**Product**
A self-driving floor scrubber-dryer: it washes hard floors, takes the dirty water up again, and rides lifts between storeys.

**Who needs it**
Cleaning teams in offices, clinics and shops, who are short of staff for evening rounds. Mid-priced; 400 a year.

**Cleaning**
- Scrubbed width at least 420 mm
- 24 litres of clean water; the waste tank should take back one full load
- 2.5 hours of scrubbing per charge, up to 1 m/s
- Brushes and blades changed without tools; waste tank rinsed by hand and drained to a floor drain or bucket

**Getting about**
- Lift doors 800 mm wide, sill gaps of 35 mm
- Turns on the spot in a lift car 1,100 mm wide and 1,400 mm deep
- Ramps of 8 %, held with the power off
- No taller than 1,150 mm; dry mass up to 120 kg

**Safety and handling**
- Stops short of a stair from 1 m/s
- Stops when its front touches someone
- A dead machine can be pushed by hand; what staff push on takes 400 N

**Must fit**
- Our charging and filling dock, which meets the machine's rear: two contacts, one above the other, 32 mm apart, their middle 419 mm above the floor; water coupling 686 mm above the floor, tilted 14° upward

**Environment**
Indoors, wet floors, detergent, daily knocks.

**Making**
We have sheet-metal, welding, machining and assembly shops and a small electronics line. Regular suppliers do plastics, rubber, castings, printing, gears, coating and bought drives.

## Design

**What the lift and the ramp demand**

Positions are from the floor under the drive axle, y forward. I budget 90 kg dry. The parts add up to about 102 kg, and two full tanks add 410 N, so I size for 144 kg.

- Ramp: 144 × 9.81 × 0.08 = 113 N. With about 60 N for rolling and blade drag, each 200 mm wheel needs 173 × 0.1 / 2 = 8.7 Nm.
- Stair: braking with 300 N takes 1² / (2 × 300/144) = 0.24 m. With 70 ms of reaction that is 0.31 m.
- Lift: turning on the spot needs the axle near the middle of the length.

**Fitting brushes, wheels and water into one lift car**

| Question | Chosen | Alternative | Why it loses |
|---|---|---|---|
| Scrubbing | two 230 discs, 236 apart | one 466 disc | Behind the caster's sweep (y = 312) it would reach back to y = -154, through the axle |
| Drive | gearless hub motors | gearmotors inboard | One like the brushes' is 198 long. It does not go across the 110 mm between rail and linkage; lengthways it would meet the deck or the swinging links |
| Drying | blade trailing from a pin midway between the wheels | blade fixed to the frame | In a turn of 1 m radius, a blade 285 behind the axle slips sideways at 16° |
| Stack | battery low, tanks above | tanks on the floor plate | The outlet would lie near 230, below the rim of an ordinary bucket |
| Tanks | separate, strapped to a shelf | moulded into the body | 0.1 bar pulls 0.01 × 366 × 370 = 1,350 N on a broad side, which would bend the outer skin |

The trailing blade follows squarely down to a radius of 285 / sin 25° = 0.67 m. Below that the yoke rests on polyurethane buffers.

**Wheels that also hold the ramp**

Each hub gives 15 Nm rated and 23 Nm peak, against the 8.7 Nm needed. With a stator of 124 × 40 that is 15 / (2π × 0.062² × 0.04) = 15.5 kPa in the air gap. A spring-applied 15 Nm brake sits in the drum, so the pair holds 300 N against the ramp's 113 N. A knob on the axle's end pushes the armature back, and the dead machine rolls.

The drum runs on a 6006 and a 6004 bearing. The 6004 locates it; the 6006 floats. The axle is held from one side, so the tyre comes off with the hub in place. With about 540 N on a wheel, 43 mm outside the rail, the flatted section sees 37 MPa. A threefold shock gives 111 MPa, and a side load of 600 N at the floor adds 600 × 100 / 630 = 95 MPa. Both at once, 206 MPa, come close to the yield of soft 303, so the axle is of 17-4 PH H1150, which yields near 725 MPa but costs more. Its strength in hard knocks is to be tested, and the nut's preload and the shoulder's notch, which come on top, worked out.

Two small wheels, 120 behind the axle and 22 off the floor, catch the machine if it rears. They land at 11°.

**Pressing the brushes without lifting the drive**

Four 130 mm links keep the deck level. A self-locking 500 N actuator lowers it 30 mm, and its last 20 mm compresses two springs. The deck then has 20 mm of float each way, for sills and bristle wear. Springs and deck weight put about 220 N on the floor, an estimate to be tested. At a friction of 0.4, each disc needs 110 × 0.4 × 0.09 = 4 Nm; its gearmotor gives 6 Nm at 200 rpm.

**Keeping the blade honest**

The squeegee is 660 wide and hangs on its own four links. A rope lifts it and goes slack on the floor, so it rests by its own weight. Two trailing wheels on screwed stems set how far the blades bend: 6 mm as drawn. A toggle latch holds the rear blade, and thumb screws hold the front one.

**Materials and processes at 400 a year**

Injection moulds for shells this size would not pay back, so the large plastics use cheap moulds and a router.

| Pieces | Material | Process | What it asks of the shape |
|---|---|---|---|
| Floor plate, rails, frame brackets | mild steel S235 | laser, brake, weld, powder coat | stock gauges of 1.9 to 6.35 |
| Deck, links, yoke | stainless 304 | laser, bend or roll | pivot holes reamed after cutting |
| Hub drum, cover | aluminium 6061-T6 | turned | the drum's inner seats in one chucking |
| Axle | stainless 17-4 PH H1150 | turned, milled | flats and slot after turning |
| Squeegee beam and wall | aluminium 5052 | laser, roll | flat blanks |
| Body, head, tanks | HDPE | rotational moulding | even walls of 4, 5 or 7; openings routed |
| Lid, lower band, covers, doors | ABS | vacuum forming | open backs |
| Crosshead, dock block, rollers | acetal | milled or turned | simple blocks and rounds |
| Shoulder inserts | PA12 | powder printing | free shape, no tool |
| Blades | natural rubber | cut from sheet | flat until fitted |
| Tyres | natural rubber | pressed in a mould | plain ring |
| Windows | acrylic | laser, or formed over the lidar | 3 mm thick when finished |

Bought parts include the motors, brakes, actuators, brushes, caster, blower, pump, battery, servo drive, computer and sensors.

**Wires and water kept apart from moving parts**

Motor and brake leads leave through the axle's bore. A 20 A fuse feeds the wheels and a 30 A fuse the control board. The stop button drops both the contactor and the motor relay, and the brakes fall. The 38 mm suction hose passes a wide opening in the floor plate, so it can follow the swing and the lift.

**Building and servicing it**

The frame comes first, then squeegee linkage, deck and hubs. Battery, tanks on their shelf and electronics follow; the body comes down over them, and the squeegee, on two knobs, and the brushes go on last. The left door gives access to strainer and battery, the right one to the drain hose. The float and the debris basket lift out through the waste tank's mouth.

**Check against the brief**

- Scrubbed width: met, 466. A 6 mm strip lies between the discs; whether splayed bristles close it is to be tested.
- Clean water: met when filled by hand, about 24 litres up into the neck. Missed at the dock: the inlet's float stops at roughly 20. The tank needs 4 litres more below that float, and a mark at 24 for filling by hand, since up into the neck it would then hold 28, more than the waste tank is to take.
- Waste tank takes one load: missed. The level switch trips at about 15 litres. At the pump's full 1 l/min that is a quarter of an hour, so dosing decides how often staff empty it. It needs 9 litres more below the switch. On its 186 × 352 inside that takes 137 mm of height, with 114 to spare, so it must also grow wider; how both tanks grow has to be worked out. Brimful they add 4 + 9 = 13 kg, which makes 157 laden.
- 2.5 hours: to be tested. 25.6 V × 60 Ah = 1,536 Wh; at an estimated 590 W that is 2.6 hours, but under 2.5 once the pack has lost 4 % with age, so it must be larger.
- 1 m/s: met, at 96 rpm, the hubs' full speed.
- Tool-free brushes and blades: met, by bayonet, toggle latch and thumb screws.
- Rinsing and draining: met, through a mouth of 124 × 180 and a hose with a hand cock.
- Lift door: met, 660 wide, or about 695 with the squeegee swung right out.
- Sill gap: met when crossed straight; the 100 mm caster drops 3 mm into it. The caster is only 32 wide, so the robot must not turn on the gap.
- Lift car: met. The front sweeps a circle of about 1,053, which leaves 23 mm a side, so the axle must stand well centred before the turn; the length is about 896.
- Ramp: met by motors and brakes. At 157 kg the slope pulls 157 × 9.81 × 0.08 = 123 N, and each wheel needs (123 + 60) × 0.1 / 2 = 9.2 Nm of its 15. Grip on the wet, 183 / 1,080 = 0.17, is to be tested.
- Height: met, 1,036 with the lid shut.
- Dry mass: met by estimate, about 102 kg, though 12 over my budget.
- Stair: to be tested. From 185 up the sensors look 25° down and see 22 + 185 / tan 25° = 419 ahead of the caster, against 310 to stop, or 70 + 1,000 × 157 / 600 = 332 with the larger tanks full. At 30° they would see 342, a thin margin. How well they read a wet floor at 25° is to be tested. So is the tyres' hold where the brushes have just wetted: 300 N asks for a friction of 300 / (2 × 540) = 0.28, and more as braking loads the caster. If they slide, the sensors must look further ahead.
- Front contact: missed for anyone the sensors overlook, to be tested at 0.1 m/s. The edge has 18 mm of overtravel and serves only the 0.1 m/s to which the robot slows near things it sees. From 0.25 m/s, fully laden, the brakes would need 16.4 mm, which would leave 6 ms for them to bite, and the stair's 70 ms is too long for that. From 0.1 m/s, even down an 8 % ramp at 157 kg, where 300 - 123 = 177 N is left to brake, it stops in 0.1 × 70 + 1,000 × 157 × 0.1² / (2 × 177) = 11 mm. Anyone unseen is hit faster, so the sensors that slow it must be safety-rated, at a price. Such a scanner looks out through its own window; how it takes the lidar's place in the body, and how it limits the wheels' speed, has to be worked out.
- Pushing by hand: met on the level once the brakes are released, at about 60 + 0.4 × 220 = 148 N with the brushes left down; how hard the knobs turn is to be tested. At 400 N in the middle the rail sees 46 MPa and the necks 42 MPa, or one neck up to 84 MPa if the push is all at its end. 6061-T6 yields near 240, but the bolts' preload and the softened welds under the brace have to be worked out; the polyethylene wall round them is to be tested.
- Dock: met in height, spacing and tilt. Contacts and coupling stand at the given heights, and the bars are recessed. The bars lie 137 and the coupling 159 ahead of the trailing wheels' rear, so the buyer must say whether the dock reaches in that far.
- Wet floors, detergent, knocks: to be tested, above all whether detergent cracks the ABS and acrylic.
- Mid-priced: not shown; parts and shop hours have to be costed.

**Not yet in the model that follows**

- Holding up its release: safety-rated sensors, both larger tanks, fill mark, larger battery.

design.py (build123d, millimetres) builds the pieces and their assembly, and ends with product, the parts list, where each made piece names the folder of its shop programs. Its other words: bodies: what moves as one, the first standing still; joins: how the copies of a body hold; joints: a tree, each at 0 in the pose drawn; stops: copies that meet at the end of a range; loops: pins that close a linkage; couples: gears, screws, belts and cables; followers: pushed along until they touch; rolls: how it runs on the floor; springs: their two ends; cables: drawn only; order: each copy with the way it comes from, and how far; show: about six seconds of the product at work; along: threaded on before the wire is fixed; pushed: stays until it is moved on; carries: the load of its use; yearly: how many are made in a year; spec: the ratings, loads, sizes and flows of such a product; drives: what moves each axis; tools: tool points with their payload; harnesses: wires and cables with their ends, holds and runs, cut to length. Part 1 of 6:

FILE: design.py
"""Autonomous floor scrubber-dryer: twin discs, trailing squeegee, two hub drives. Forward is +y; the origin lies under the axle."""
import math
from bisect import bisect
from functools import cache
from itertools import accumulate

from build123d import *


SIDES = (-1, 1)
RIGHT, LEFT, AHEAD, BEHIND, ABOVE, BELOW = [1, 0, 0], [-1, 0, 0], [0, 1, 0], [0, -1, 0], [0, 0, 1], [0, 0, -1]
THIN, SHEET, PLATE, THICK, HEAVY = 1.21, 1.9, 3.04, 4.76, 6.35  # stock gauges
CLEAR = {3: 3.4, 4: 4.5, 5: 5.5, 6: 6.6, 8: 9, 10: 11, 12: 13}  # clearance holes
CLINCH = {4: 5.4, 5: 6.4}  # holes for self-clinching nuts
INSERT = {5: 6.4, 6: 8}  # holes for knurled inserts
EDGE_BREAK = 0.3  # on cut edges that a hand meets
BASE, HUNG = (Align.CENTER, Align.CENTER, Align.MIN), (Align.CENTER, Align.CENTER, Align.MAX)
CUT = Mode.SUBTRACT


def polar(radius, angles):
    return [(radius * math.cos(math.radians(a)), radius * math.sin(math.radians(a))) for a in angles]


def corners(x, y, at=(0, 0)):
    return [(at[0] + s * x, at[1] + t * y) for s in SIDES for t in SIDES]


# Skin. A row is a height, half the width, the rear, the front, and how square the rear corners are.
FLOOR_Z, BAND_WALL, WALL, PARTING_Y = 236, 3, 5, 80
BODY_Z = FLOOR_Z + BAND_WALL
BODY_ROWS = ((180, 283, -250, 480, 7), (240, 285, -250, 480, 7), (300, 286, -250, 477, 7), (360, 286, -250, 470, 7), (420, 285, -250, 461, 7),
             (480, 283, -250, 451, 7), (540, 280, -248, 440, 6.8), (600, 277, -232, 428, 6.3), (660, 273, -204, 416, 5.5), (720, 269, -172, 404, 5),
             (780, 265, -141, 392, 4.5), (840, 260, -116, 380, 3.9), (900, 249, -103, 367, 3.2), (960, 229, -99, 353, 2.8))
HEAD_ROWS = ((860, 238, -95, 364, 3), (920, 238, -91, 359, 3), (980, 231, -80, 353, 3), (1040, 212, -59, 346, 3))
SKIRT_ROWS = ((20, 306, -271, 501, 7), (70, 303, -268, 498, 7), (120, 300, -265, 495, 7), (170, 297, -262, 492, 7), (220, 292, -258, 487, 7))
COLLAR_ROWS = ((190, 288, -255, 483, 7), (220, 284, -250, 479, 7), (250, 280, -245, 475, 7))
BAND_Z, BAND_STEP_Z, BAND_SEAMS, BAND_FLANGE_X, SEAM = 143, 212, (-205, 200), 232, 1
NOTCH_W, NOTCH_Z = 104, 226
TOE_Z, EDGE_Z, EDGE_DEPTH = 55, (58, 108), 25  # the front band and its contact edge reach down to a shoe
FLANGE = 38  # width of the body's inward flanges
JOINT_TILT, TOP_TILT, BACK_TILT, FRONT_TILT = 6, 4, 14, 11
JOINT = Plane(Pos(0, -95, 932) * Rot(-JOINT_TILT, 0, 0))  # between body and head
TOP = Plane(Pos(0, 140, 1020) * Rot(TOP_TILT, 0, 0))  # the head's top and the lid
BACK = Plane(Pos(0, -212, 700) * Rot(90 - BACK_TILT, 0, 0))  # the rear hump's face
FRONT = Plane(Pos(0, 438, 570) * Rot(0, 0, 180) * Rot(90 - FRONT_TILT, 0, 0))  # the front pad's face
HUMP = ((-172, -152, 60), (172, -152, 60), (197, -30, 300), (186, 163, 20), (-186, 163, 20), (-197, -30, 300))  # x, y, corner radius
PANEL = ((-183, -114, 38), (183, -114, 38), (158, 108, 58), (0, 118, 1200), (-158, 108, 58))
HUMP_TAPER, BLEND, PANEL_DEPTH = 20, 10, 3
LAND_Z = 929.5  # a narrow flat under the head on which the body stands while its floor is routed
POCKET, POCKET_Y, POCKET_DEPTH, POCKET_PLATE, POCKET_R = (188, 130), -19, 18, (110, 74, 12), 14
POCKET_SCREWS = [(s * 40, POCKET_Y) for s in SIDES]
PORT, PORT_Y, BEACON, BEACON_Y = (58, 26), -13, (36, 9), 9  # refill port and docking beacon's window
KEY_AT, PILOT_AT = (-61, -131), (-18, -131)
NECK_Y, SLOT, SLOT_Z, PANE = -94, (122, 40), 899, 3
PANE_SEAL, PANE_SQUEEZE = 2.5, 0.5  # rubber between the rear pane and its slot
NECK_SCREWS = [(-100, 915), (100, 915), (-74, 900), (74, 900)]
DOCK_WINDOW, DOCK_Z = (92, 56), 419
RELIEF, RELIEF_Z, RELIEF_Y, EYE_Z, EYE_D = (262, 58), 325, -243, 341, 12
REAR_SONAR_X, SONAR_Z, SIDE_SONAR_Y = 98, 455, -20
FITTING_D, PILOT_D, BEACON_D, PLAY = 16, 5, 8, 0.5  # threaded stems of the panel fittings, and their play in the holes
FITTING_HOLE = FITTING_D + PLAY
CLIP_X, CLIP_Z, RESET_AT = 191, 566, (20, 645)
LAMP_X, LAMP_Z, LAMP, CORNER_SONAR_X = 171, 175, (84, 27), 277
BRACE_SCREWS, SINK_D = [(s * x, 85) for s in SIDES for x in (40, 115)], 11.4  # ISO 10642 M5, under the grey panel
SHOULDER = ((204, 838), (204, 796), (250, 742), (270, 762))  # the dark insert, seen from behind
SHOULDER_PEG, PEG_D = (230, 790), 7
SHOULDER_LAND = ((-1, 24, 2), (-16.5, -18, 6), (-3, -36, 60), (12, -50, 6), (80, -50), (80, -12.5), (35, -16, 70))  # seen along the peg: blunts the insert's slanting edges
FRONT_PAD, HATCH, COVER, COVER_R = (250, 490), (184, 424), (226, 466), 30
COVER_RISE, COVER_SCREWS = 14, [(s * 103, y) for s in SIDES for y in (-190, 0, 190)]
COVER_WINDOWS, COVER_WINDOW, COVER_SONARS = (150, 50), (124, 80), [(s * 50, -110) for s in SIDES]
WINDOW_R, SPEAKER_Y, VENT = 14, -35, (50, 6.35)
VENTS = [SPEAKER_Y + y for y in range(-18, 19, 12)]
LIDAR_SLOT, LIDAR_Z, LIDAR_Y = (460, 36), 282, 395
VISOR_H, VISOR_Y, VISOR_SCREW_Y = 45, 356, 370  # the window over the lidar's slot
DOOR_AT, DOORWAY, DOOR, DOOR_R, DOOR_SCREW_Y, SKIN_GAP = (70, 344), (360, 186), (412, 198), 14, 193, 0.1  # service doors in both flanks
BODY_SCREWS = [(s * x, y) for s in SIDES for x, y in ((140, -224), (260, -100), (262, 160), (250, 290), (120, 444))]
HEAD_SCREWS = [(s * x, y) for s in SIDES for x, y in ((70, 36), (210, 200), (110, 416))]  # on the joint's plane
LID, LID_SINK, LID_GAP, LID_WALL, LID_CROWN = (198, 173), 14, 4, 3, 6  # half axes of the recess
LID_CUT, LID_AXIS, LID_OPEN, OPENING_FRONT = 154, (162, -3), 136, 122  # on the top's plane
HINGE_BASE = (-58, 58), (124, 166)
HINGE_SCREWS, LID_SCREWS = corners(50, 13, (0, 144)), [(s * x, 144) for s in SIDES for x in (22, 70)]
LIGHT_D, TETHER_AT = 10, (-25, 90)
LID_NOTCH, LID_NOTCH_X, LID_NOTCH_DEPTH = (50, 19.05), 186, 8  # for the fingers
SCREEN, SCREEN_CUT, SCREEN_Y, LIGHT, LIGHT_Y = (226, 150), (214, 138), 4, (64, 14), -112
STOP_Z, STOP_D, HEAD_PASS, HEAD_PASS_D = 965, 22, (-12, 380), 50  # 22 mm panel hole of IEC 60947-5-1
WELL_DRAIN, SPILL_AT = (-40, 436), (-226, 232)  # what is spilt at the fillers leaves the head here, and the floor plate there
SCUPPER_X, SCUPPER_Z, SCUPPER_D = (120, 143, 165), 16, 18  # an overfill of 15 l/min runs off outside the body, below the cable collar's top
COLLAR_H, COLLAR_SQUEEZE, COLLAR_BORES = 22, 2, ((11, 3.8), (-10, 5.2))  # x and size of the bores that grip the stop lead and the lid's loom

# Handle
POST_FOOT, RAIL_AT, POST_D, POST_L, POST_BORE, NECK_D = (157, -134), (184, -197, 978), 38.1, 92, 19.5, 19.05
POST_RING, POST_GROOVE, POST_GROOVE_Z = (18, 3), (23.8, 4), 14  # O-ring's bore and cord, its groove (21% squeeze, 74% full) and how far that lies below the top
NECK_WALL, NECK_LEAD, NECK_LEAD_ANGLE = 4, 3, 15  # the O-ring's lead-in of ISO 3601-2
RAIL_D, RAIL_WALL, RAIL_HALF, GRIP_D, GRIP_L, GRIP_SEAT = 25.4, 2, 160, 28, 72, 10
WEDGE_L, WEDGE_D, WEDGE_FLOOR, NECK_HOLE, GRIP_SPIGOT, BRACE_HALF, BRACE_EAR = 19, 28.575, 6, 19.5, 20, 168.5, 175

# Frame
UNDER = FLOOR_Z - PLATE
RAIL_X, CHEEK_X, UPRIGHT_X = 172, 45, 205
HOSE_WAY, ACTUATOR_WAY = ((27, -155), (246, 86)), ((-18, 255), (88, 50))
EXHAUST_AT = (44, 212)
NOZZLES, RELIEFS, BAND_WAY = [(s * 72, 150) for s in SIDES], [(s * x, y) for x, y in ((95, 375), (193, 325)) for s in SIDES], (-190, -176)
GROMMETS, GROMMET_D = [(s * 140, 345) for s in SIDES] + NOZZLES + [BAND_WAY], 25
CASTER_Y, CASTER_H, CASTER_HALF, CASTER_D, CASTER_TRAIL, CASTER_SCREWS = 395, 128, 68, 100, 32, corners(30, 40)
DOCK_Y, DOCK_SCREWS, DOCK_BLOCK = -206, [(s * 40, 0) for s in SIDES], (104, 68, 22)
BAR_D, BAR_L, BAR_PITCH, BAR_SEAT, BAR_SCREW_X, BAR_FLAT, BAR_THREAD, BAR_SLEEVE_D = 19.05, 80, 32, 12, 20, 1.5, 10, 8
TIP_Y, TIP_WHEEL, TIP_CLEAR, TIP_AXLE_D = -120, (50, 19.6), 22, 12  # anti-tip wheels: they land before the squeegee has floated up to the band; the tyres stay down off a step of 20, and at the foot of a 10 degree ramp
TIP_Z = TIP_CLEAR + TIP_WHEEL[0] / 2
# The front cliff sensors see the tyres' tracks 419 ahead of the caster; from 1 m/s the robot stops in 310. The rear ones guard its reversing at 0.3 m/s.
CLIFF_AT, CLIFF_DIP, CLIFF_PORT_D, REAR_CLIFFS = (215, 385, 185), 25, 36, [(s * 220, -115) for s in SIDES]
BUMPER_Z, BUMPER_W, BUMPER_INSET, EDGE_Y = 81, 22, BAND_WALL + 2, BAND_SEAMS[1] + 90  # a steel bar backs the band behind the whole contact edge

# Hub drives, along the axle from the rail's outer face
WHEEL_R, TYRE_Z, DRUM_R, DRUM_Z, DRUM_FLOOR = 100, (18, 68), 78, (10, 91), 84
MOTOR_R, MOTOR_Z, SEAT_R, BRAKE_Z = 70, (24, 64), 15, (66, 80)  # 15 Nm is 15.5 kPa in the air gap
INBOARD, INBOARD_Z, OUTBOARD, OUTBOARD_Z, SEAL, CAP_SEAL = (30, 38, 55, 13), 8, (20, 27, 42, 12), 88, (30, 42, 4), (25, 35, 4)  # the 6006 floats on the axle, the 6004 locates the drum
HUB_END, COLLAR_R, COVER_BOSS_R = OUTBOARD_Z + OUTBOARD[3] + CAP_SEAL[2] + 1, 18, 32
AXLE_END, AXLE_FLATS, AXLE_BORE, WIRE_SLOT, AXLE_WASHER = -22, 17, 11, (7.938, 41, 64), 3
STATOR_WELL = (42, 50)  # radius and floor of the recess in the stator's outer face; the wire slot opens into it
HUB_SCREWS, DISC_SCREWS, DISC_SINK_D, DISC_BORE = polar(74, range(0, 360, 60)), polar(27, range(45, 360, 90)), 9.4, 36
BRAKE_R, AIR_GAP, SHIM = 12.5, 0.2, 0.5  # the shim behind the 6004 is picked, in steps of 0.05, for the brake's air gap
GAUGE_PORT = Plane((DRUM_R - 4, 0, BRAKE_Z[1] - 1), z_dir=(1, 0, 0)).location  # M6: a feeler reaches the gap in the closed drum
HUB_NUT, HUB_NUT_Z = (32, 6), HUB_END + 1  # KM4 of DIN 981
AXLE_TIP = HUB_NUT_Z + HUB_NUT[1] + 1
AXLE_KEY, KEY_DEPTH, KEY_SEATS = (18, 8, 7), 4, ((SEAT_R, 37), (BRAKE_R, 75.5))  # DIN 6885 A; a seat is the axle's radius and the key's middle
RELEASE_PIN, RELEASE_GROOVE, RELEASE_HOLE, RELEASE_PITCH, RELEASE_L = (6, 32), 2.5, 9, 1.25, 30  # hand release of the brake
RELEASE_Z = BRAKE_Z[1] - RELEASE_GROOVE + RELEASE_PIN[0] / 2
RELEASE_HOLE_Z = RELEASE_Z + 1.2
FIT = 0.02  # interference of press fits in metal

# Parallel links
LINK, LINK_W, LINK_SPACING, PIN_D, BUSH_D, BUSH_FLANGE = 130, 22, 50, 8, 10, 1
LINK_X = CHEEK_X + 0.2 + BUSH_FLANGE
PIN_GRIP, CLEVIS_D, CLEVIS_GRIP = 2 * (LINK_X + THICK + 0.2), 6, 37
PIN_GROOVE, CLEVIS_GROOVE, GROOVE_W, PIN_TIP, ACTUATOR_L, STROKE, LUG_W = 6, 5, 0.75, 3.5, 160, 50, 29.6

# Brush deck, drawn raised
# At the end of the stroke the deck stands in the middle of its float: 20 to rise over a sill, 20 to sink as the bristles wear.
DECK_LIFT, DECK_FLOAT, DECK_Y, DECK_Z, DECK_R, DISC_X, DISC_R = 30, 40, 220, 102, 125, 118, 115
DECK_TOP, DECK_PIVOT = DECK_Z + PLATE, (72, 130)
DECK_ANGLE = math.degrees(math.asin(DECK_LIFT / 2 / LINK))
DECK_PIN = (DECK_PIVOT[0] + LINK * math.cos(math.radians(DECK_ANGLE)), DECK_PIVOT[1] + DECK_LIFT / 2)
SKIRT_ARC, SKIRT_SCREWS, SKIRT_SCREW_Z, RUBBER = (-100, 100), (-90, -30, 30, 90), -30, 3
SKIRT_R, SKIRT_FLOAT, SKIRT_PIN = DECK_R + 0.3, 22, 5  # the skirts hang in slots, stand on the floor with their own weight only, and ride up as the bristles wear
GEAR_SCREWS, GEAR_PILOT, SHAFT_D, SHAFT_KEY, KEYWAY_R, BRUSH_HUB_Z = corners(28, 28), 40, 14, 5, 9.3, (-34, -7)  # key of DIN 6885
LUG, LUG_TURN = (34, 14), 30
CROSSHEAD_Y, CROSSHEAD, GUIDE_Y, SPRING = 255, (36.5, 90, 30), 28, (2, 26, 63)
CROSSHEAD_PIN_Z = DECK_TOP + DECK_FLOAT + 20
GALLOWS_Z = CROSSHEAD_PIN_Z + ACTUATOR_L

# Squeegee, drawn raised
SQUEEGEE_LIFT, LAY_OVER, SWING, BEAM_TOP, CORE_H = 30, 6, 25, 89, 32  # the blades lie over by LAY_OVER before the wheels land
BEAM_Z = BEAM_TOP - HEAVY
REAR_R, REAR_Y, REAR_ARC, BLADE_H = 600, -282, 33.2, 56
FRONT_R, FRONT_Y, FRONT_ARC, WALL_ARC, BEAM_HALF = 1400, -222, 13, 12.3, 300  # front blade
STRAP_Z, STRAP_ARC, STRAP_SPLIT, STRAP_GAP, STRAP_PEG, STRAP_PEG_DEPTH = (49, 88), 29.6, 22, 0.2, 28.2, 15
STRAP_R, BLADE_MID = REAR_R + RUBBER + THIN, SQUEEGEE_LIFT + BLADE_H / 2
LATCH_ANGLE, LATCH_Z, LATCH_PLATE, LOOP_WIRE, KEEPER_ANGLE = 22.9, 65, 1.2, 2.5, -2.85
LATCH_PIVOT, LOOP_PIVOT = (STRAP_R + 5.5, 0), (STRAP_R + 6, 16)  # shut, the loop pulls 1 inside the lever's pivot
BLADE_PEGS, BLADE_SCREWS, PEG_Z, CORE_INSERT = (-15, 0, 15), range(-10, 11, 4), 68, 9.5
PORT_AT, PORT_D, HOSE_D, SPIGOT_LEAN, SPIGOT_L = (0, -250), 34, 38.1, 30, 50
STUDS, ROLLERS, ROLLER = [(s * 96, -252) for s in SIDES], [(s * 280, -172) for s in SIDES], (60, 15.6)
STEM_X, STEM_Y, STEM_Z, OUTRIGGER_Y, OUTRIGGER_Z, TRAIL_D, TRAIL = 156, -332, 98, -300, 130, 45, 18  # the knobs swing outside the band's corners, and the outriggers rise behind it
STEM_PITCH, STEM_TURNS, LOCK_KNOB = 1.25, 5, (32, 10)
BEAM_SCREWS, OUTRIGGER_SCREWS = [(s * 219, -224) for s in SIDES], (-227, -245)
KNOB_D, KNOB_H = 50, 16
CARRIER_HEEL = -256, 136  # the cheeks end inside the band
CARRIER_NOSE = 40  # half the width of the plate's tip, which passes between the links
YOKE_PIVOT, YOKE_Z, SWING_D, SLEEVE_D, ROPE_Y = (-28, 100), (86, 163.6), 16, 25.4, -128
YOKE_ANGLE = math.degrees(math.asin(SQUEEGEE_LIFT / 2 / LINK))
CARRIER_PIN = (YOKE_PIVOT[0] - LINK * math.cos(math.radians(YOKE_ANGLE)), YOKE_PIVOT[1] + SQUEEGEE_LIFT / 2)
YOKE_FRONT, PIVOT_Z = SLEEVE_D / 2 + PLATE, YOKE_Z[1] + BUSH_FLANGE + 0.4
BUFFER, BUFFER_X, YOKE_CORNER = 15, 29, 2 * PLATE  # the yoke's round corners land on the middle of the buffers
BUFFERS = [(s * BUFFER_X, 140) for s in SIDES]
CROSS_Y = (CHEEK_X - YOKE_CORNER) * math.sin(math.radians(SWING)) + (YOKE_FRONT - YOKE_CORNER) * math.cos(math.radians(SWING)) + YOKE_CORNER + BUFFER

# Tanks and plumbing
TANK, TANK_R, TANK_X, TANK_Z, TANK_WALL, FILLER_Y, FILLER_D, FILLER_H = (200, 366, 370), 28, 104, 481, 4, 108, 120, 472
TANK_STAYS, STAY_D, NECK_GAP, TANK_PLAY = (-45, 45), 40, 10, 3  # the play at each end passes a moulding that is 1.6% long
WASTE_WALL, WASTE_BEADS, WASTE_BEAD = 7, (-85, 0, 85), (24, 250, 16)  # upright beads bear 0.1 bar of vacuum, and leave the inside clear for an arm
MANHOLE, MANHOLE_R, MANHOLE_AT, MOUTH_LIP, GASKET, CAP_SKIRT = (144, 200), 68, (88, 120), 10, 4, 18
FALL, FALL_Y, SUMP, CHOCK = 10, (40, 175), (62, 4), (140, 16)  # the waste tank's floor falls 4 degrees to a sump
SHELF_Z, LIP_H, LIP_Y = TANK_Z - PLATE, 26, [FILLER_Y + s * (TANK[1] / 2 + TANK_PLAY) for s in SIDES]
STRAP_Y, STRAP_W, STRAP_EAR = (-4, 253), 20, 15
SHELF_SCREWS, HANGER_Z, TANK_GAP = [(s * 222, y) for s in SIDES for y in STRAP_Y], TANK_Z + 14, 2 * TANK_X - TANK[0]
STANDPIPE_AT, STANDPIPE_Z, INLET_Z, PIPE_HOLE = (TANK_X, 212), (456, 775), 790, 46
INLET_REACH, RISER_OUT, RISER_L, RISER_LEAN, BASKET_D = 118, 47, 385, 11, 84  # the inlet pipe comes down to the right door, where the suction hose pulls off it
NIPPLE_D, NIPPLE_HOLE, SEAL_LIP, SQUEEZE, STRETCH = 20, 28, 1.5, 1.4, 0.94  # seals are squeezed 15%, cuffs and hoses stretched 6%
DRAIN_AT, STRAINER_AT, REFILL_AT, LEVELS = (MANHOLE_AT[0], -6), (-145, 180), (-120, 790), ((-TANK_X, 530), (56, 742))
DRAIN_D, DRAIN_DROP, DRAIN_REACH, DRAIN_HEADING, DRAIN_LOOP_Y, HOSE_GRIP = 32, 36, 60, 25, 170, 25
OUTLET_D, OUTLET_PITCH, OUTLET_HOLE, OUTLET_GASKET, OUTLET_SOCKET = 33.25, 2.309, 34, 2, 15  # G1 of ISO 228
COCK_AT, COCK_REACH, COCK_BORE, HOSE_CLIP_Y, HOSE_CLIP_EAR = (228, 70, 300), 25, 25, 108, 30
COCK_PLUG, FLOAT_REACH, SLEEVE_GRIP = (40, 36), 46, 17
FLOAT_Z = STANDPIPE_Z[1] + SLEEVE_GRIP  # the ball is drawn up at a level of 754, after the level switch has tripped
TUBE_D, UNION_AT = 8, (-134, 360)  # push-in fittings take the tube by its outside
BLOWER_FEET, MOUNT_L = polar(82, (30, 150, 270)), 40
PUMP_AT, PUMP_SCREWS, VALVE_AT, VALVE_SCREWS = (-150, 225), corners(34, 20), (0, 160), [(s * 29, -8) for s in SIDES]

# Supply and electronics
BATTERY, BATTERY_Y, BATTERY_SCREW_X, BATTERY_PAD = (330, 215, 175), 8, 186, (300, 70, 6)
BATTERY_SCREWS, BATTERY_STRAP_Z = [(s * BATTERY_SCREW_X, BATTERY_Y) for s in SIDES], SHEET + BATTERY[2] + 4  # the pad is squeezed by a third
RACK = Plane((0, LIP_Y[1] + 2 * PLATE, 0), x_dir=(-1, 0, 0), z_dir=(0, 1, 0))  # front of the electronics panel
RACK_FEET, RACK_SCREWS = [(s * 55, RACK.origin.Y + 16) for s in SIDES], [(s * 150, HANGER_Z - 1) for s in SIDES]
UNITS = {"Servo drive": ((0, 305), (150, 97, 32), 68), "Main fuse": ((115, 398), (76, 46, 18), 32), "Contactor": ((20, 398), (76, 44, 50), 32),
         "Minus post": ((-70, 398), (76, 26, 18), 32), "Computer": ((0, 665), (170, 100, 40), 78), "Lift radio": ((0, 752), (90, 36, 20), 39)}  # middle, size, screws' x
BOARD_T, STANDOFF, CONTROL_BOARD, CONTROL_Z, SENSOR_BOARD = 1.6, 10, (220, 140), 520, (90, 56)
CONTROL_HOLES, SENSOR_HOLES = [(x, y) for x in (-105, 0, 105) for y in (-65, 0, 65)], corners(41, 24)
SUPPLY_LEADS, SUPPLY_LEAD_D = [(43, -56), (57, -56)], 4.4  # the 6 mm2 leads are soldered into the control board
BODY_BOARD_AT, FLOOR_BOARD_AT = (-62, -68), (-134, -153)
MAST_Z, MAST_Y, MAST_HIP, MAST_KNEE, MAST_TILT, MAST_SCREWS, CAMERA_Z = 785, 380, 702, (413, 671), 35, [(s * 30, 806) for s in SIDES], 729
POST_PITCH, FUSE_WAYS, TIE_HOLE, TIE_PITCH, HEAD_TIE, CROSS_WAY, CROSS_TIE_Z = 30, (-12, 12), 5.5, 10, (-100, 378), (125, 205), 150
FLOOR_TIE_X, FLOOR_TIES, UPRIGHT_TIES, UPRIGHT_TIE_Z = 140, (130, 272), (10, 150), 452
RACK_TIES = [(140, 512), (-122, 385), (-153, 330), (-153, 600), (125, 670), (88, 368), (-153, 470)]
MOUTHS = {"XT60": (16, 8.6, 8), "Mini-Fit 2x7": (31.2, 10, 9), "JST XH 5": (15.3, 6, 5), "JST PH 2": (6.2, 5, 4.5), "JST VH 4": (16.2, 9, 7), "USB-A": (16.4, 8.4, 12), "USB-C": (12.4, 7, 6.5),
          "RJ45": (14, 13.4, 13), "SB50": (36, 16.4, 15)}  # sockets: along the row, across it, deep
PORTS = {  # kind, middle of the mouth, way out, row
    "Servo drive": {"power": ("XT60", (-61, 33, 16), LEFT, AHEAD), "bus": ("JST XH 5", (-57, 10, 32), ABOVE, AHEAD),
                    "left": ("Mini-Fit 2x7", (61, -30, 16), RIGHT, AHEAD), "right": ("Mini-Fit 2x7", (-61, -30, 16), LEFT, AHEAD)},
    "Computer": {"bus": ("JST VH 4", (-71, -33, 20), LEFT, AHEAD), "lidar": ("RJ45", (-71, 0, 20), LEFT, AHEAD), "radio": ("USB-A", (-71, 37, 20), LEFT, AHEAD),
                 "camera 1": ("USB-A", (71, 28, 20), RIGHT, AHEAD), "camera 2": ("USB-A", (71, 5, 20), RIGHT, AHEAD), "camera 3": ("USB-A", (-48, 50, 20), AHEAD, RIGHT),
                 "screen": ("USB-A", (55, 50, 20), AHEAD, RIGHT), "speaker": ("JST PH 2", (62, -35, 40), ABOVE, AHEAD)},
    "Lift radio": {"usb": ("USB-C", (-32, 0, 12), LEFT, AHEAD)}, "Battery": {"power": ("SB50", (-100, BATTERY[1] / 2, 112), AHEAD, RIGHT)},
    "Camera": {"side": ("USB-C", (45, 0, 12), RIGHT, ABOVE), "back": ("USB-C", (0, 0, 0), BELOW, RIGHT)}, "Screen": {"usb": ("USB-C", (10, 58, -29), LEFT, AHEAD)}}
CAMERA, CAMERA_SCREWS, LIDAR_SCREWS = (90, 25, 25), [(s * 22.5, 0) for s in SIDES], corners(24, 24)
FLOOR_SCREWS = [(at[0] + x, at[1] + y) for at, points in ((PUMP_AT, PUMP_SCREWS), (VALVE_AT, VALVE_SCREWS), ((0, LIDAR_Y), LIDAR_SCREWS)) for x, y in points]


# ---------------------------------------------------------------- sketches and lofts that several pieces share

def rounded(corners, radius=0):
    """A polygon; a corner's third number is its radius."""
    with BuildSketch() as sketch:
        with BuildLine():
            Polyline(*[c[:2] for c in corners], close=True)
        make_face()
        for c in corners:
            if r := (c[2] if len(c) > 2 else radius):
                fillet(sketch.vertices().sort_by_distance((*c[:2], 0))[0], r)
    return sketch.sketch


def both(half):
    """The corners of an outline that is symmetric in x, from its right half."""
    return [*half, *[(-c[0], *c[1:]) for c in reversed(half)]]


def strip(points, t):
    """The section of a bent sheet that lies to the left of a line through the points; a point's third number is its inside radius, else one thickness."""
    insides, points = [p[2] if len(p) > 2 else t for p in points], [p[:2] for p in points]
    ways = [(Vector(b) - Vector(a)).normalized() for a, b in zip(points, points[1:])]
    near, far = [], []
    for point, r, u, v in zip(points, insides, [ways[0], *ways], [*ways, ways[-1]]):
        turn = u.cross(v).Z
        across = Vector(point) + Vector(0, 0, 1).cross(u + v) * (t / (1 + u.dot(v)))
        radii = (0, 0) if abs(turn) < 1e-6 else (r + t, r) if turn > 0 else (r, r + t)
        near.append((*point, radii[0]))
        far.append((across.X, across.Y, radii[1]))
    return rounded(near + far[::-1])


def prism(plane, outline, start, end, mode=Mode.ADD):
    """Extrudes an outline between two offsets from a plane."""
    with BuildSketch(plane.offset(start)) as sketch:
        add(outline)
    extrude(sketch.sketch, end - start, dir=plane.z_dir, mode=mode)


def hoop(radius, t, z, angles):
    """A rolled strip about the z axis, between two heights and two angles."""
    with BuildSketch(Plane.XZ.rotated((0, 0, angles[0]))) as section:
        add(rounded([(radius, z[0]), (radius + t, z[0]), (radius + t, z[1]), (radius, z[1])]))
    revolve(section.sketch, Axis.Z, angles[1] - angles[0])


def deburred(blank):
    """A sheet piece with its outline's edges broken on both faces."""
    with BuildPart() as part:
        add(blank)
        chamfer([edge for face in part.faces().sort_by(SortBy.AREA)[-2:] for edge in face.outer_wire().edges()], EDGE_BREAK)
    return part.part


def radial(radius, z, angles):
    return [facing((x, y, z), (x, y, 0)) for x, y in polar(radius, angles)]


def holes(points, d):
    with Locations(*points):
        Circle(d / 2, mode=CUT)


def window(at, size, radius, mode=CUT):
    with Locations(at):
        RectangleRounded(*size, radius, mode=mode)


def drilled(places, d, depth=24):
    """Holes through a wall, each about the z axis of its place."""
    with Locations(*places):
        Cylinder(d / 2, depth, mode=CUT)


def turned(*profile):
    """Revolves an outline of (radius, z) about the z axis."""
    with BuildSketch(Plane.XZ) as section:
        add(rounded(profile))
    revolve(section.sketch, Axis.Z)


def rod(start, way, d, length, mode=Mode.ADD):
    with Locations(Plane(start, z_dir=way)):
        Cylinder(d / 2, length, align=BASE, mode=mode)


def block(x, y, z, radius=0, mode=Mode.ADD):
    """A box between two x, two y and two z, with its upright edges rounded."""
    with BuildSketch(Plane.XY.offset(z[0])) as plan:
        add(rounded([(x[0], y[0]), (x[1], y[0]), (x[1], y[1]), (x[0], y[1])], radius))
    extrude(plan.sketch, z[1] - z[0], dir=(0, 0, 1), mode=mode)


def quarter(a, b, p, q, count=12):
    """Evenly spaced points and normals on (x/a)^p + (y/b)^q = 1, from (a, 0) to (0, b)."""
    fine = [(math.cos(t) ** (2 / p), math.sin(t) ** (2 / q)) for t in (math.pi / 4 * (1 - math.cos(k * math.pi / 400)) for k in range(400))] + [(0, 1)]
    run = [0, *accumulate(math.hypot(a * (u[0] - v[0]), b * (u[1] - v[1])) for u, v in zip(fine, fine[1:]))]
    out = []
    for k in range(count + 1):
        s = run[-1] * k / count
        i = min(bisect(run, s), 400) - 1
        u, v = (m + (n - m) * (s - run[i]) / (run[i + 1] - run[i]) for m, n in zip(fine[i], fine[i + 1]))
        out.append((Vector(a * u, b * v), Vector(p * abs(u) ** (p - 1) / a, q * v ** (q - 1) / b).normalized()))
    return out


def arch(a, b, p, q, y, z):
    """Half an outline, from its right end to its left."""
    right = quarter(a, b, p, q)
    left = [(Vector(-v.X, v.Y), Vector(-n.X, n.Y)) for v, n in right[-2::-1]]
    return [(v + Vector(0, y, z), n) for v, n in right + left]


def arches(row):
    z, half, rear, front, square = row
    return arch(half, front - PARTING_Y, 2.5, 3.5, PARTING_Y, z), arch(half, rear - PARTING_Y, 3, square, PARTING_Y, z)


def closed(front, rear):
    """A smooth outline through the points of two arches."""
    edges = []
    for points, way in ((front, 1), (rear[::-1], -1)):
        step = (points[1] - points[0]).length
        edges.append(Edge.make_spline(points, [Vector(0, way * step), Vector(0, -way * step)], parameters=list(range(len(points))), scale=False))
    return Wire(edges)


def footprint(row, inset):
    return Face(closed(*([v - n * inset for v, n in half] for half in arches((0, *row[1:])))))


def oval(inset, z=0):
    """The lid's outline."""
    return Face(closed(*([v - n * inset for v, n in arch(LID[0], way * LID[1], 2.6, 2.6, 0, z)] for way in (1, -1))))


@cache
def hull(rows, wall=0):
    """The smooth solid through the rows, or the room that a wall leaves in it."""
    grid, wires = [arches(row) for row in rows], []
    for k, halves in enumerate(grid):
        under, over = grid[max(k - 1, 0)], grid[min(k + 1, len(grid) - 1)]
        slope = lambda h, j, n: (over[h][j][0] - under[h][j][0]).dot(n) / (over[h][j][0] - under[h][j][0]).Z
        wires.append(closed(*([v - n * wall * math.hypot(1, slope(h, j, n)) for j, (v, n) in enumerate(half)] for h, half in enumerate(halves))))
    return Solid.make_loft(wires)


def rim(part, plane):
    """The edges that lie in a plane."""
    return [e for e in part.edges() if all(abs(plane.to_local_coords(e @ t).Z) < 0.01 for t in (0, 0.3, 0.7))]


def slab(rows, wall, bottom, top, radii):
    """A hull between two planes, with both rims rounded."""
    with BuildPart() as part:
        add(hull(rows, wall))
        for plane, keep, radius in ((bottom.offset(wall), Keep.TOP, radii[0]), (top.offset(-wall), Keep.BOTTOM, radii[1])):
            if radius:
                split(bisect_by=plane, keep=keep)
                fillet(rim(part, plane), radius - wall)
    return part.part


def mound(plane, outline, depth, taper, radius, wall=0):
    """A pad whose rounded face lies in the plane and whose sides spread out behind it; with a wall, the room in it."""
    inset = wall * math.tan(math.radians(45 - taper / 2)) - (depth - wall) * math.tan(math.radians(taper))
    with BuildPart() as part:
        with BuildSketch(plane.offset(-depth)):
            add(outline)
            offset(amount=-inset)
        extrude(amount=depth - wall, dir=plane.z_dir, taper=taper)
        fillet(rim(part, plane.offset(-wall)), radius - wall)
    return part.part


def sunk(plane, depth):
    """The plane of a recess's floor, facing inward."""
    return Plane(plane.offset(-depth).origin, x_dir=-plane.x_dir, z_dir=-plane.z_dir)


def oblong(size, radius, y=0):
    return rounded(both([(size[0] / 2, y - size[1] / 2), (size[0] / 2, y + size[1] / 2)]), radius)


def facing(at, way):
    """A place whose z axis points that way, and whose x axis is level."""
    level = Vector(0, 0, 1).cross(Vector(way))
    return Plane(at, x_dir=level if level.length > 1e-6 else (1, 0, 0), z_dir=way).location


def spot(rows, start, way):
    """Where a ray from outside meets the skin, facing outward."""
    return facing(*hull(rows).find_intersection_points(Axis(start, way))[0])


def on(plane, points, z=0):
    return [plane.location * Pos(x, y, z) for x, y in points]


def axis_of(place):
    return Plane(place).z_dir


FLIP, HERE = Rot(180, 0, 0), [Location()]
NECK, RELIEF_FLOOR = Plane.XZ.offset(-NECK_Y), Plane.XZ.offset(-RELIEF_Y)
BODY_SONARS = [spot(BODY_ROWS, (s * REAR_SONAR_X, -400, SONAR_Z), (0, 1, 0)) for s in SIDES] + [spot(BODY_ROWS, (s * 400, SIDE_SONAR_Y, SONAR_Z), (-s, 0, 0)) for s in SIDES]
CORNER_SONARS = [spot(SKIRT_ROWS, (s * CORNER_SONAR_X, -400, LAMP_Z), (0, 1, 0)) for s in SIDES]
LAMPS = [spot(SKIRT_ROWS, (s * LAMP_X, -400, LAMP_Z), (0, 1, 0)) for s in SIDES]
CLIPS = [spot(BODY_ROWS, (s * CLIP_X, -400, CLIP_Z), (0, 1, 0)) for s in SIDES]
HEAD_CLIP = JOINT.location * Pos(HEAD_TIE) * FLIP
PEGS = [spot(BODY_ROWS, (s * SHOULDER_PEG[0], -400, SHOULDER_PEG[1]), (0, 1, 0)) for s in SIDES]
RESET = spot(BODY_ROWS, (-400, *RESET_AT), (1, 0, 0))
EDGE_LEAD = spot(SKIRT_ROWS, (150, 600, EDGE_Z[1] - 10), (0, -1, 0))
FRONT_CLIFFS = [facing((s * CLIFF_AT[0], *CLIFF_AT[1:]), (0, *polar(1, [-CLIFF_DIP])[0])) for s in SIDES]
CLIFF_PORTS = [spot(SKIRT_ROWS, (eye * Pos(0, 0, 150)).position, -axis_of(eye)) for eye in FRONT_CLIFFS]
STOP = spot(HEAD_ROWS, (0, 500, STOP_Z), (0, -1, 0))
FLANKS, NOSE = [Plane((0, 0, 0), x_dir=(0, s, 0), z_dir=(s, 0, 0)) for s in SIDES], Plane((0, 0, 0), x_dir=(-1, 0, 0), z_dir=(0, 1, 0))
DOOR_SCREWS = [spot(BODY_ROWS, (s * 400, DOOR_AT[0] + t * DOOR_SCREW_Y, DOOR_AT[1]), (-s, 0, 0)) for s in SIDES for t in SIDES]
VISOR_SCREWS = [spot(BODY_ROWS, (s * 400, VISOR_SCREW_Y, LIDAR_Z), (-s, 0, 0)) for s in SIDES]
WELL_HOLES = [(x, (y - JOINT.origin.Y) / JOINT.y_dir.Y) for x, y in ((-TANK_X, FILLER_Y), MANHOLE_AT)]
SCUPPERS = [spot(HEAD_ROWS, JOINT.from_local_coords((s * x, 600, SCUPPER_Z)), -JOINT.y_dir) for s in SIDES for x in SCUPPER_X]
(KEY, PILOT), (EYE,) = on(BACK, [KEY_AT, PILOT_AT]), on(RELIEF_FLOOR, [(0, EYE_Z)])
LEDGE = Plane(BACK.location * Pos(0, HUMP[3][1]) * Rot(HUMP_TAPER - 90, 0, 0))  # the hump's top
POST_FEET = [Axis((s * POST_FOOT[0], POST_FOOT[1], 0), (0, 0, 1)).intersect(LEDGE) for s in SIDES]
POST_WAYS = [Vector(s * RAIL_AT[0], *RAIL_AT[1:]) - foot for s, foot in zip(SIDES, POST_FEET)]
POSTS = [Plane(foot, x_dir=way.cross(LEDGE.z_dir), z_dir=way).location for foot, way in zip(POST_FEET, POST_WAYS)]
POST_REACH, POST_MITRE, POST_SPLAY = POST_WAYS[1].length, POST_WAYS[1].get_angle(LEDGE.z_dir), 90 - POST_WAYS[1].get_angle(Vector(1, 0, 0))


# ---------------------------------------------------------------- skin

@cache
def body_form(wall=0):
    """The white body as it leaves its mould, or the room in it."""
    with BuildPart() as part:
        add(slab(BODY_ROWS, wall, Plane.XY.offset(BODY_Z), JOINT, (8, 15)))
        block((-175, 175), (-200, NECK_Y + wall), (850, 1000), mode=CUT)
        for pad in (mound(BACK, rounded(HUMP), 125, HUMP_TAPER, 14, wall), mound(FRONT, oblong(FRONT_PAD, 40), 45, 45, 14, wall)):
            add(pad)
            fillet(part.edges(Select.NEW), BLEND + wall)
        split(bisect_by=Plane.XY.offset(LAND_Z - wall), keep=Keep.BOTTOM)
        add(mound(sunk(BACK, PANEL_DEPTH), rounded(PANEL), 6, 55, 1, -wall), mode=CUT)
        add(mound(sunk(RELIEF_FLOOR, 0), oblong(RELIEF, 28, RELIEF_Z), 14, 45, 6, -wall), mode=CUT)
    return part.part


def body_openings():
    """What the router takes out of the body: each opening's plane, outlines, and how far the cut reaches from that plane."""
    with BuildSketch() as below:
        add(footprint(BODY_ROWS[1], FLANGE))
        window((0, -214), (150, 60), 12, Mode.ADD)  # passes the dock contacts
    with BuildSketch() as above:
        add(rounded(both([(192, 50), (192, 412)]), 140))
    with BuildSketch() as ahead:
        window((0, LIDAR_Z), LIDAR_SLOT, 12, Mode.ADD)
        window((0, FRONT.origin.Z), HATCH, 20, Mode.ADD)
    rear = lambda at: Plane(at, x_dir=(1, 0, 0), z_dir=(0, -1, 0))
    return {"floor": (Plane.XY.offset(BODY_Z + WALL / 2), below.sketch, 12), "top": (JOINT, above.sketch, 8), "hatch and lidar slot": (Plane.XZ.offset(-420), ahead.sketch, 90),
            "dock window": (rear((0, BODY_ROWS[4][2], DOCK_Z)), oblong(DOCK_WINDOW, 5), 20), "camera slot": (rear((0, NECK_Y + WALL / 2, SLOT_Z)), camera_slot(), 8),
            "pocket": (rear(BACK.from_local_coords((0, POCKET_Y, -10))), oblong((POCKET[0] + 12, POCKET[1] + 12), 24), 45),
            **{f"{hand} doorway": (Plane(facing((s * BODY_ROWS[1][1], *DOOR_AT), (s, 0, 0))), oblong(DOORWAY, 10), 20) for hand, s in zip(("left", "right"), SIDES)}}


def make_body():
    with BuildPart() as part:
        add(body_form())
        add(body_form(WALL), mode=CUT)
        for plane, outlines, reach in body_openings().values():
            extrude(plane * outlines, reach, dir=plane.z_dir, both=True, mode=CUT)
        for places, d in body_holes():
            drilled(places, d, 30 if d == NECK_HOLE else 14)
        with Locations(*on(BACK, BRACE_SCREWS, -PANEL_DEPTH)):
            CounterSinkHole(CLEAR[5] / 2, SINK_D / 2, 2 * WALL, 90)
    return part.part


def body_holes():
    return [([*BODY_SONARS, KEY, RESET], FITTING_HOLE), ([PILOT], PILOT_D + PLAY), ([EYE], EYE_D + PLAY), (CLIPS + on(NECK, NECK_SCREWS), CLEAR[4]), (PEGS, PEG_D + 0.4),
            (POSTS, NECK_HOLE), (on(FRONT, COVER_SCREWS) + DOOR_SCREWS + VISOR_SCREWS, INSERT[5]), (on(JOINT, HEAD_SCREWS), CLEAR[5]), (on(JOINT, [WELL_DRAIN]), 24),
            ([p * FLIP for p in on(Plane.XY, BODY_SCREWS, BODY_Z)], INSERT[6])]


@cache
def head_form(wall=0):
    with BuildPart() as part:
        add(slab(HEAD_ROWS, wall, JOINT, TOP, (8, 22)))
        with BuildPart(mode=Mode.PRIVATE) as recess:
            loft([oval(1 - wall, -LID_SINK - wall), oval(-wall, 2)])
            fillet(rim(recess, Plane.XY.offset(-LID_SINK - wall)), 2 + wall)
        add(TOP.location * recess.part, mode=CUT)
    return part.part


def head_opening():
    with BuildSketch() as above:
        add(oval(18))
        split(bisect_by=Plane.XZ.offset(-OPENING_FRONT))
        fillet(above.vertices().group_by(Axis.Y)[-1], 20)
    return Plane(TOP.offset(-LID_SINK).origin, JOINT.x_dir, JOINT.z_dir) * above.sketch


def manhole(grow=0):
    """The outline of the waste tank's neck."""
    return oblong([size + 2 * grow for size in MANHOLE], MANHOLE_R + grow)


def filler_openings():
    with BuildSketch(JOINT) as below:
        with Locations(WELL_HOLES[0]):
            Circle(FILLER_D / 2 + NECK_GAP)
        with Locations(WELL_HOLES[1]):
            add(manhole(NECK_GAP))
    return below.sketch


def make_head():
    with BuildPart() as part:
        add(head_form())
        add(head_form(WALL), mode=CUT)
        extrude(head_opening(), 40, both=True, mode=CUT)
        extrude(filler_openings(), 8, both=True, mode=CUT)
        for places, d in head_holes():
            drilled(places, d, 14)
    with BuildPart() as level:  # its floor at z = 0
        add(JOINT.location.inverse() * part.part)
    return level.part


def head_holes():
    floor = lambda *points: [p * FLIP for p in on(JOINT, points)]
    return [(floor(*HEAD_SCREWS), INSERT[5]), (on(TOP, HINGE_SCREWS, -LID_SINK), CLEAR[5]), ([STOP], STOP_D + PLAY), (floor(HEAD_TIE, TETHER_AT), CLEAR[4]),
            (floor(HEAD_PASS), HEAD_PASS_D), (floor(WELL_DRAIN), FITTING_HOLE), (SCUPPERS, SCUPPER_D)]


def lid_form(wall=0):
    with BuildPart() as part:
        loft([oval(LID_GAP + wall, -LID_SINK - 10), oval(LID_GAP + 3 + wall, -wall)])
        fillet(rim(part, Plane.XY.offset(-wall)), 6 - wall)
        loft([oval(34 + wall / 6, -wall), oval(52 + wall / 6, LID_CROWN - wall)])
    return part.part


def make_lid():
    with BuildPart() as part:
        add(lid_form())
        add(lid_form(LID_WALL), mode=CUT)
        split(bisect_by=Plane.XY.offset(0.08 - LID_SINK))
        split(bisect_by=Plane.XZ.offset(-LID_CUT))
        with BuildSketch():
            window((0, SCREEN_Y), SCREEN_CUT, 5, Mode.ADD)
        extrude(amount=10, mode=CUT)
        with BuildSketch(Plane.XY.offset(-LID_NOTCH_DEPTH)), GridLocations(2 * LID_NOTCH_X, 0, 2, 1):
            SlotCenterToCenter(*LID_NOTCH, rotation=90)
        extrude(amount=20, mode=CUT)
        drilled(on(Plane.XY, LID_SCREWS), CLEAR[4])
        drilled(on(Plane.XY, [(0, LIGHT_Y)]), LIGHT_D + PLAY)
    return part.part


@cache
def band_form(wall=0):
    with BuildPart() as part:
        add(slab(SKIRT_ROWS, wall, Plane.XY, Plane.XY.offset(BAND_STEP_Z), (0, 6)))
        add(slab(COLLAR_ROWS, wall, Plane.XY, Plane.XY.offset(BODY_Z), (0, 6)))
    return part.part


@cache
def band_ring():
    with BuildPart() as part:
        add(band_form())
        add(band_form(BAND_WALL), mode=CUT)
    return part.part


def make_rear_band():
    with BuildPart() as part:
        add(band_ring())
        block((-400, 400), (-400, BAND_SEAMS[0] - SEAM), (BAND_Z, 300), mode=Mode.INTERSECT)
        block((-NOTCH_W / 2, NOTCH_W / 2), (-400, 0), (NOTCH_Z, 300), mode=CUT)
        drilled(on(Plane.XY, BODY_SCREWS, BODY_Z), CLEAR[6], 10)
        drilled(LAMPS, FITTING_HOLE)
    return part.part


def make_right_band():
    with BuildPart() as part:
        add(band_ring())
        block((BAND_FLANGE_X, 400), BAND_SEAMS, (BAND_Z, 300), mode=Mode.INTERSECT)
        drilled(on(Plane.XY, BODY_SCREWS, BODY_Z), CLEAR[6], 10)
        drilled(CORNER_SONARS[1:], FITTING_HOLE)
    return part.part


def make_left_band():
    with BuildPart() as part:
        add(make_right_band())
        mirror(about=Plane.YZ, mode=Mode.REPLACE)
    return part.part


def make_front_band():
    with BuildPart() as part:
        add(band_ring())
        block((-400, 400), (BAND_SEAMS[1] + SEAM, 600), (TOE_Z, 300), mode=Mode.INTERSECT)
        extrude(Pos(0, 0, BODY_Z) * footprint(BODY_ROWS[1], FLANGE), 6, both=True, mode=CUT)
        drilled([EDGE_LEAD], 8)
        drilled(CLIFF_PORTS, CLIFF_PORT_D)
        drilled(on(Plane.XY, BODY_SCREWS, BODY_Z), CLEAR[6], 10)
    return part.part


def overlay(plane, outline, start, screws):
    """A formed sheet that lies on the body, in the frame of the plane that it is seen from."""
    with BuildPart() as patch:
        prism(plane, outline, start, 600)
        add(hull(BODY_ROWS, -SKIN_GAP - PANE), mode=Mode.INTERSECT)
        add(hull(BODY_ROWS, -SKIN_GAP), mode=CUT)
        drilled(screws, CLEAR[5])
    with BuildPart() as part:
        add(plane.location.inverse() * patch.part)
    return part.part


def door_outline(side):
    return Pos(side * DOOR_AT[0], 0) * oblong(DOOR, DOOR_R, DOOR_AT[1])


def make_left_door():  # to the strainer, the battery and its plug
    return overlay(FLANKS[0], door_outline(-1), 200, DOOR_SCREWS[:2])


def make_right_door():  # to the drain hose
    return overlay(FLANKS[1], door_outline(1), 200, DOOR_SCREWS[2:])


def make_lidar_window():
    return overlay(NOSE, oblong((600, VISOR_H), 0, LIDAR_Z), VISOR_Y, VISOR_SCREWS)


def make_hinge_backing():
    with BuildPart() as part:
        block(*HINGE_BASE, (0, PLATE), 6)
        drilled(on(Plane.XY, HINGE_SCREWS), 5)
    return part.part


def panel_form(wall=0):
    """The grey panel's face and pocket over their tool; z = 0 is the face."""
    floor = [size - 2 * POCKET_DEPTH for size in POCKET]
    with BuildPart() as part:
        block((-220, 220), (-155, 155), (-40, -wall))
        add(mound(sunk(Plane.XY, POCKET_DEPTH), oblong(floor, 10, POCKET_Y), POCKET_DEPTH + 4, 45, 5, -wall), mode=CUT)
        fillet(part.faces().sort_by(Axis.Z)[-1].inner_wires()[0].edges(), 8 - wall)
    return part.part


def panel_outline():
    with BuildSketch() as sketch:
        add(rounded(PANEL))
        offset(amount=-0.6)
    return sketch.sketch

def make_rear_panel():
    with BuildPart() as part:
        add(panel_form())
        add(panel_form(LID_WALL), mode=CUT)
        extrude(panel_outline(), 50, both=True, mode=Mode.INTERSECT)
        for points, d in panel_holes():
            drilled(on(Plane.XY, points, -POCKET_DEPTH), d)
    return part.part


def panel_holes(play=1):
    return [(POCKET_SCREWS, CLEAR[4]), ([(0, PORT_Y)], STOP_D + play), ([(0, BEACON_Y)], BEACON_D + play)]


def cover_form(wall=0):
    with BuildPart() as part:
        block((-150, 150), (-270, 270), (-20, LID_WALL - wall))
        add(mound(Plane.XY.offset(COVER_RISE), oblong((160, 410), 24), 24, 45, 8, wall))
    return part.part


def cover_openings():
    with BuildSketch() as sketch:
        for y in COVER_WINDOWS:
            window((0, y), COVER_WINDOW, WINDOW_R, Mode.ADD)
        with Locations(*[(0, y) for y in VENTS]):
            SlotOverall(*VENT)
    return sketch.sketch


def make_front_cover():
    with BuildPart() as part:
        add(cover_form())
        add(cover_form(LID_WALL), mode=CUT)
        extrude(oblong(COVER, COVER_R), 50, both=True, mode=Mode.INTERSECT)
        extrude(cover_openings(), 50, mode=CUT)
        drilled(on(Plane.XY, COVER_SCREWS), CLEAR[5], 10)
        drilled(on(Plane.XY, COVER_SONARS, COVER_RISE), FITTING_HOLE)
    return part.part


@cache
def make_right_shoulder():
    """Built about its peg."""
    with BuildPart() as patch:
        with BuildSketch(Plane.XZ.offset(20)):
            add(rounded(SHOULDER, 3))
        extrude(amount=200, dir=(0, -1, 0))
        add(hull(BODY_ROWS, -3), mode=Mode.INTERSECT)
        add(hull(BODY_ROWS, -0.15), mode=CUT)
        add(mound(BACK, rounded(HUMP), 125, HUMP_TAPER, 14, -2), mode=CUT)
    with BuildPart() as part:
        add(PEGS[1].inverse() * patch.part)
        extrude(rounded(SHOULDER_LAND), 50, both=True, mode=Mode.INTERSECT)
        rod((0, 0, -WALL), (0, 0, 1), PEG_D, WALL + 1)
        rod((0, 0, -WALL), (0, 0, 1), 2.3, WALL + 1.5, CUT)
    return part.part


def make_left_shoulder():
    with BuildPart() as part:
        add(make_right_shoulder())
        mirror(about=Plane.YZ, mode=Mode.REPLACE)
    return part.part


def make_pocket_plate():
    with BuildPart() as part:
        prism(Plane.XY, oblong(POCKET_PLATE[:2], POCKET_R, POCKET_Y), 0, POCKET_PLATE[2])
        for points, d in panel_holes(PLAY)[1:]:
            drilled(on(Plane.XY, points), d)
        drilled(on(Plane.XY, POCKET_SCREWS), 3.2, 2 * (POCKET_PLATE[2] - 2.6))
    return part.part


def make_panel_strap():
    """Bears on the inside of the body and draws the grey panel into its recess."""
    depth = PANEL_DEPTH + POCKET_DEPTH + SHEET
    with BuildPart() as part:
        prism(Plane.XZ, strip([(-125, -PANEL_DEPTH - WALL), (-125, -depth), (125, -depth), (125, -PANEL_DEPTH - WALL)], SHEET), -28, 102)
        for points, d in panel_holes() + [([(BODY_BOARD_AT[0] + x, BODY_BOARD_AT[1] + y) for x, y in SENSOR_HOLES], 4.2)]:
            drilled(on(Plane.XY, points, -depth), d)
    return part.part


def camera_slot(inset=0):
    return oblong([size - 2 * inset for size in SLOT], SLOT[1] / 2 - 2 - inset)


def make_rear_window():
    with BuildPart() as part:
        prism(Plane.XY, camera_slot(PANE_SEAL - PANE_SQUEEZE), -PANE, 0)
    return part.part


def make_pane_seal():
    """Lies flush in the slot; its lip is caught between the pane and the camera's bracket."""
    with BuildPart() as part:
        prism(Plane.XY, camera_slot(), -WALL, 0)
        prism(Plane.XY, camera_slot(PANE_SEAL), -PANE, 0, CUT)
        prism(Plane.XY, camera_slot(PANE_SEAL + SEAL_LIP), -WALL, 0, CUT)
    return part.part


def make_front_window():
    with BuildPart() as part:
        prism(Plane.XY, oblong((COVER_WINDOW[0] + 16, COVER_WINDOW[1] + 16), 20), -PANE, 0)
    return part.part


def make_camera_bracket():
    back = -PANE - CAMERA[2]
    with BuildPart() as part:
        prism(Plane.XZ, strip([(109, -WALL), (50, -WALL), (50, back), (-50, back), (-50, -WALL), (-109, -WALL)], SHEET), -21.5, 14)
        drilled(on(Plane.XY, [(x, z - SLOT_Z) for x, z in NECK_SCREWS]), CLEAR[4])
        drilled(on(Plane.XY, CAMERA_SCREWS, back), CLEAR[3])
        drilled(on(Plane.XY, [(0, 0)], back), 18)
    return part.part


# ---------------------------------------------------------------- handle

def make_post():
    """A cover that slides down the neck onto the body, where its O-ring holds it; the bolt's force does not pass through it."""
    with BuildPart() as part:
        turned((POST_BORE / 2, -15), (POST_D / 2, -15), (POST_D / 2, POST_L, 8), (POST_BORE / 2, POST_L))
        split(bisect_by=Plane(Rot(POST_MITRE, 0, 0)))
        rod((0, 0, POST_L - POST_GROOVE_Z), ABOVE, *POST_GROOVE, CUT)
    return part.part


def make_post_seal():
    """Drawn unsqueezed, midway between the neck and the groove's floor."""
    with BuildPart() as part:
        Torus((NECK_D + POST_GROOVE[0]) / 4, POST_RING[1] / 2)
    return part.part


def make_post_wedge():
    """Welded under the brace: the socket in which the neck stands."""
    seat, floor = NECK_D / 2, WEDGE_FLOOR - WEDGE_L
    with BuildPart() as part:
        turned((CLEAR[10] / 2, -WEDGE_L), (WEDGE_D / 2, -WEDGE_L), (WEDGE_D / 2, 15), (seat, 15), (seat, floor), (CLEAR[10] / 2, floor))
        split(bisect_by=Plane(Rot(POST_MITRE, 0, 0)), keep=Keep.BOTTOM)
    return part.part


BRACE_DEPTH, BRACE_DROP = PANEL_DEPTH + WALL + 1, WALL + 1.5  # it stands on washers and clear of the hump's top, since a moulding is rough inside
BRACE_FACE = BACK.offset(-BRACE_DEPTH)
POST_WALL, POST_BRACE = (t / math.cos(math.radians(POST_MITRE)) for t in (BRACE_DROP, HEAVY))
NECK_FOOT = WEDGE_FLOOR - WEDGE_L - POST_BRACE - POST_WALL
NECK_L = POST_REACH - GRIP_SEAT - NECK_FOOT
BRACE_BOLTS = [BRACE_FACE.location.inverse() * post * Pos(0, 0, -POST_WALL) for post in POSTS]
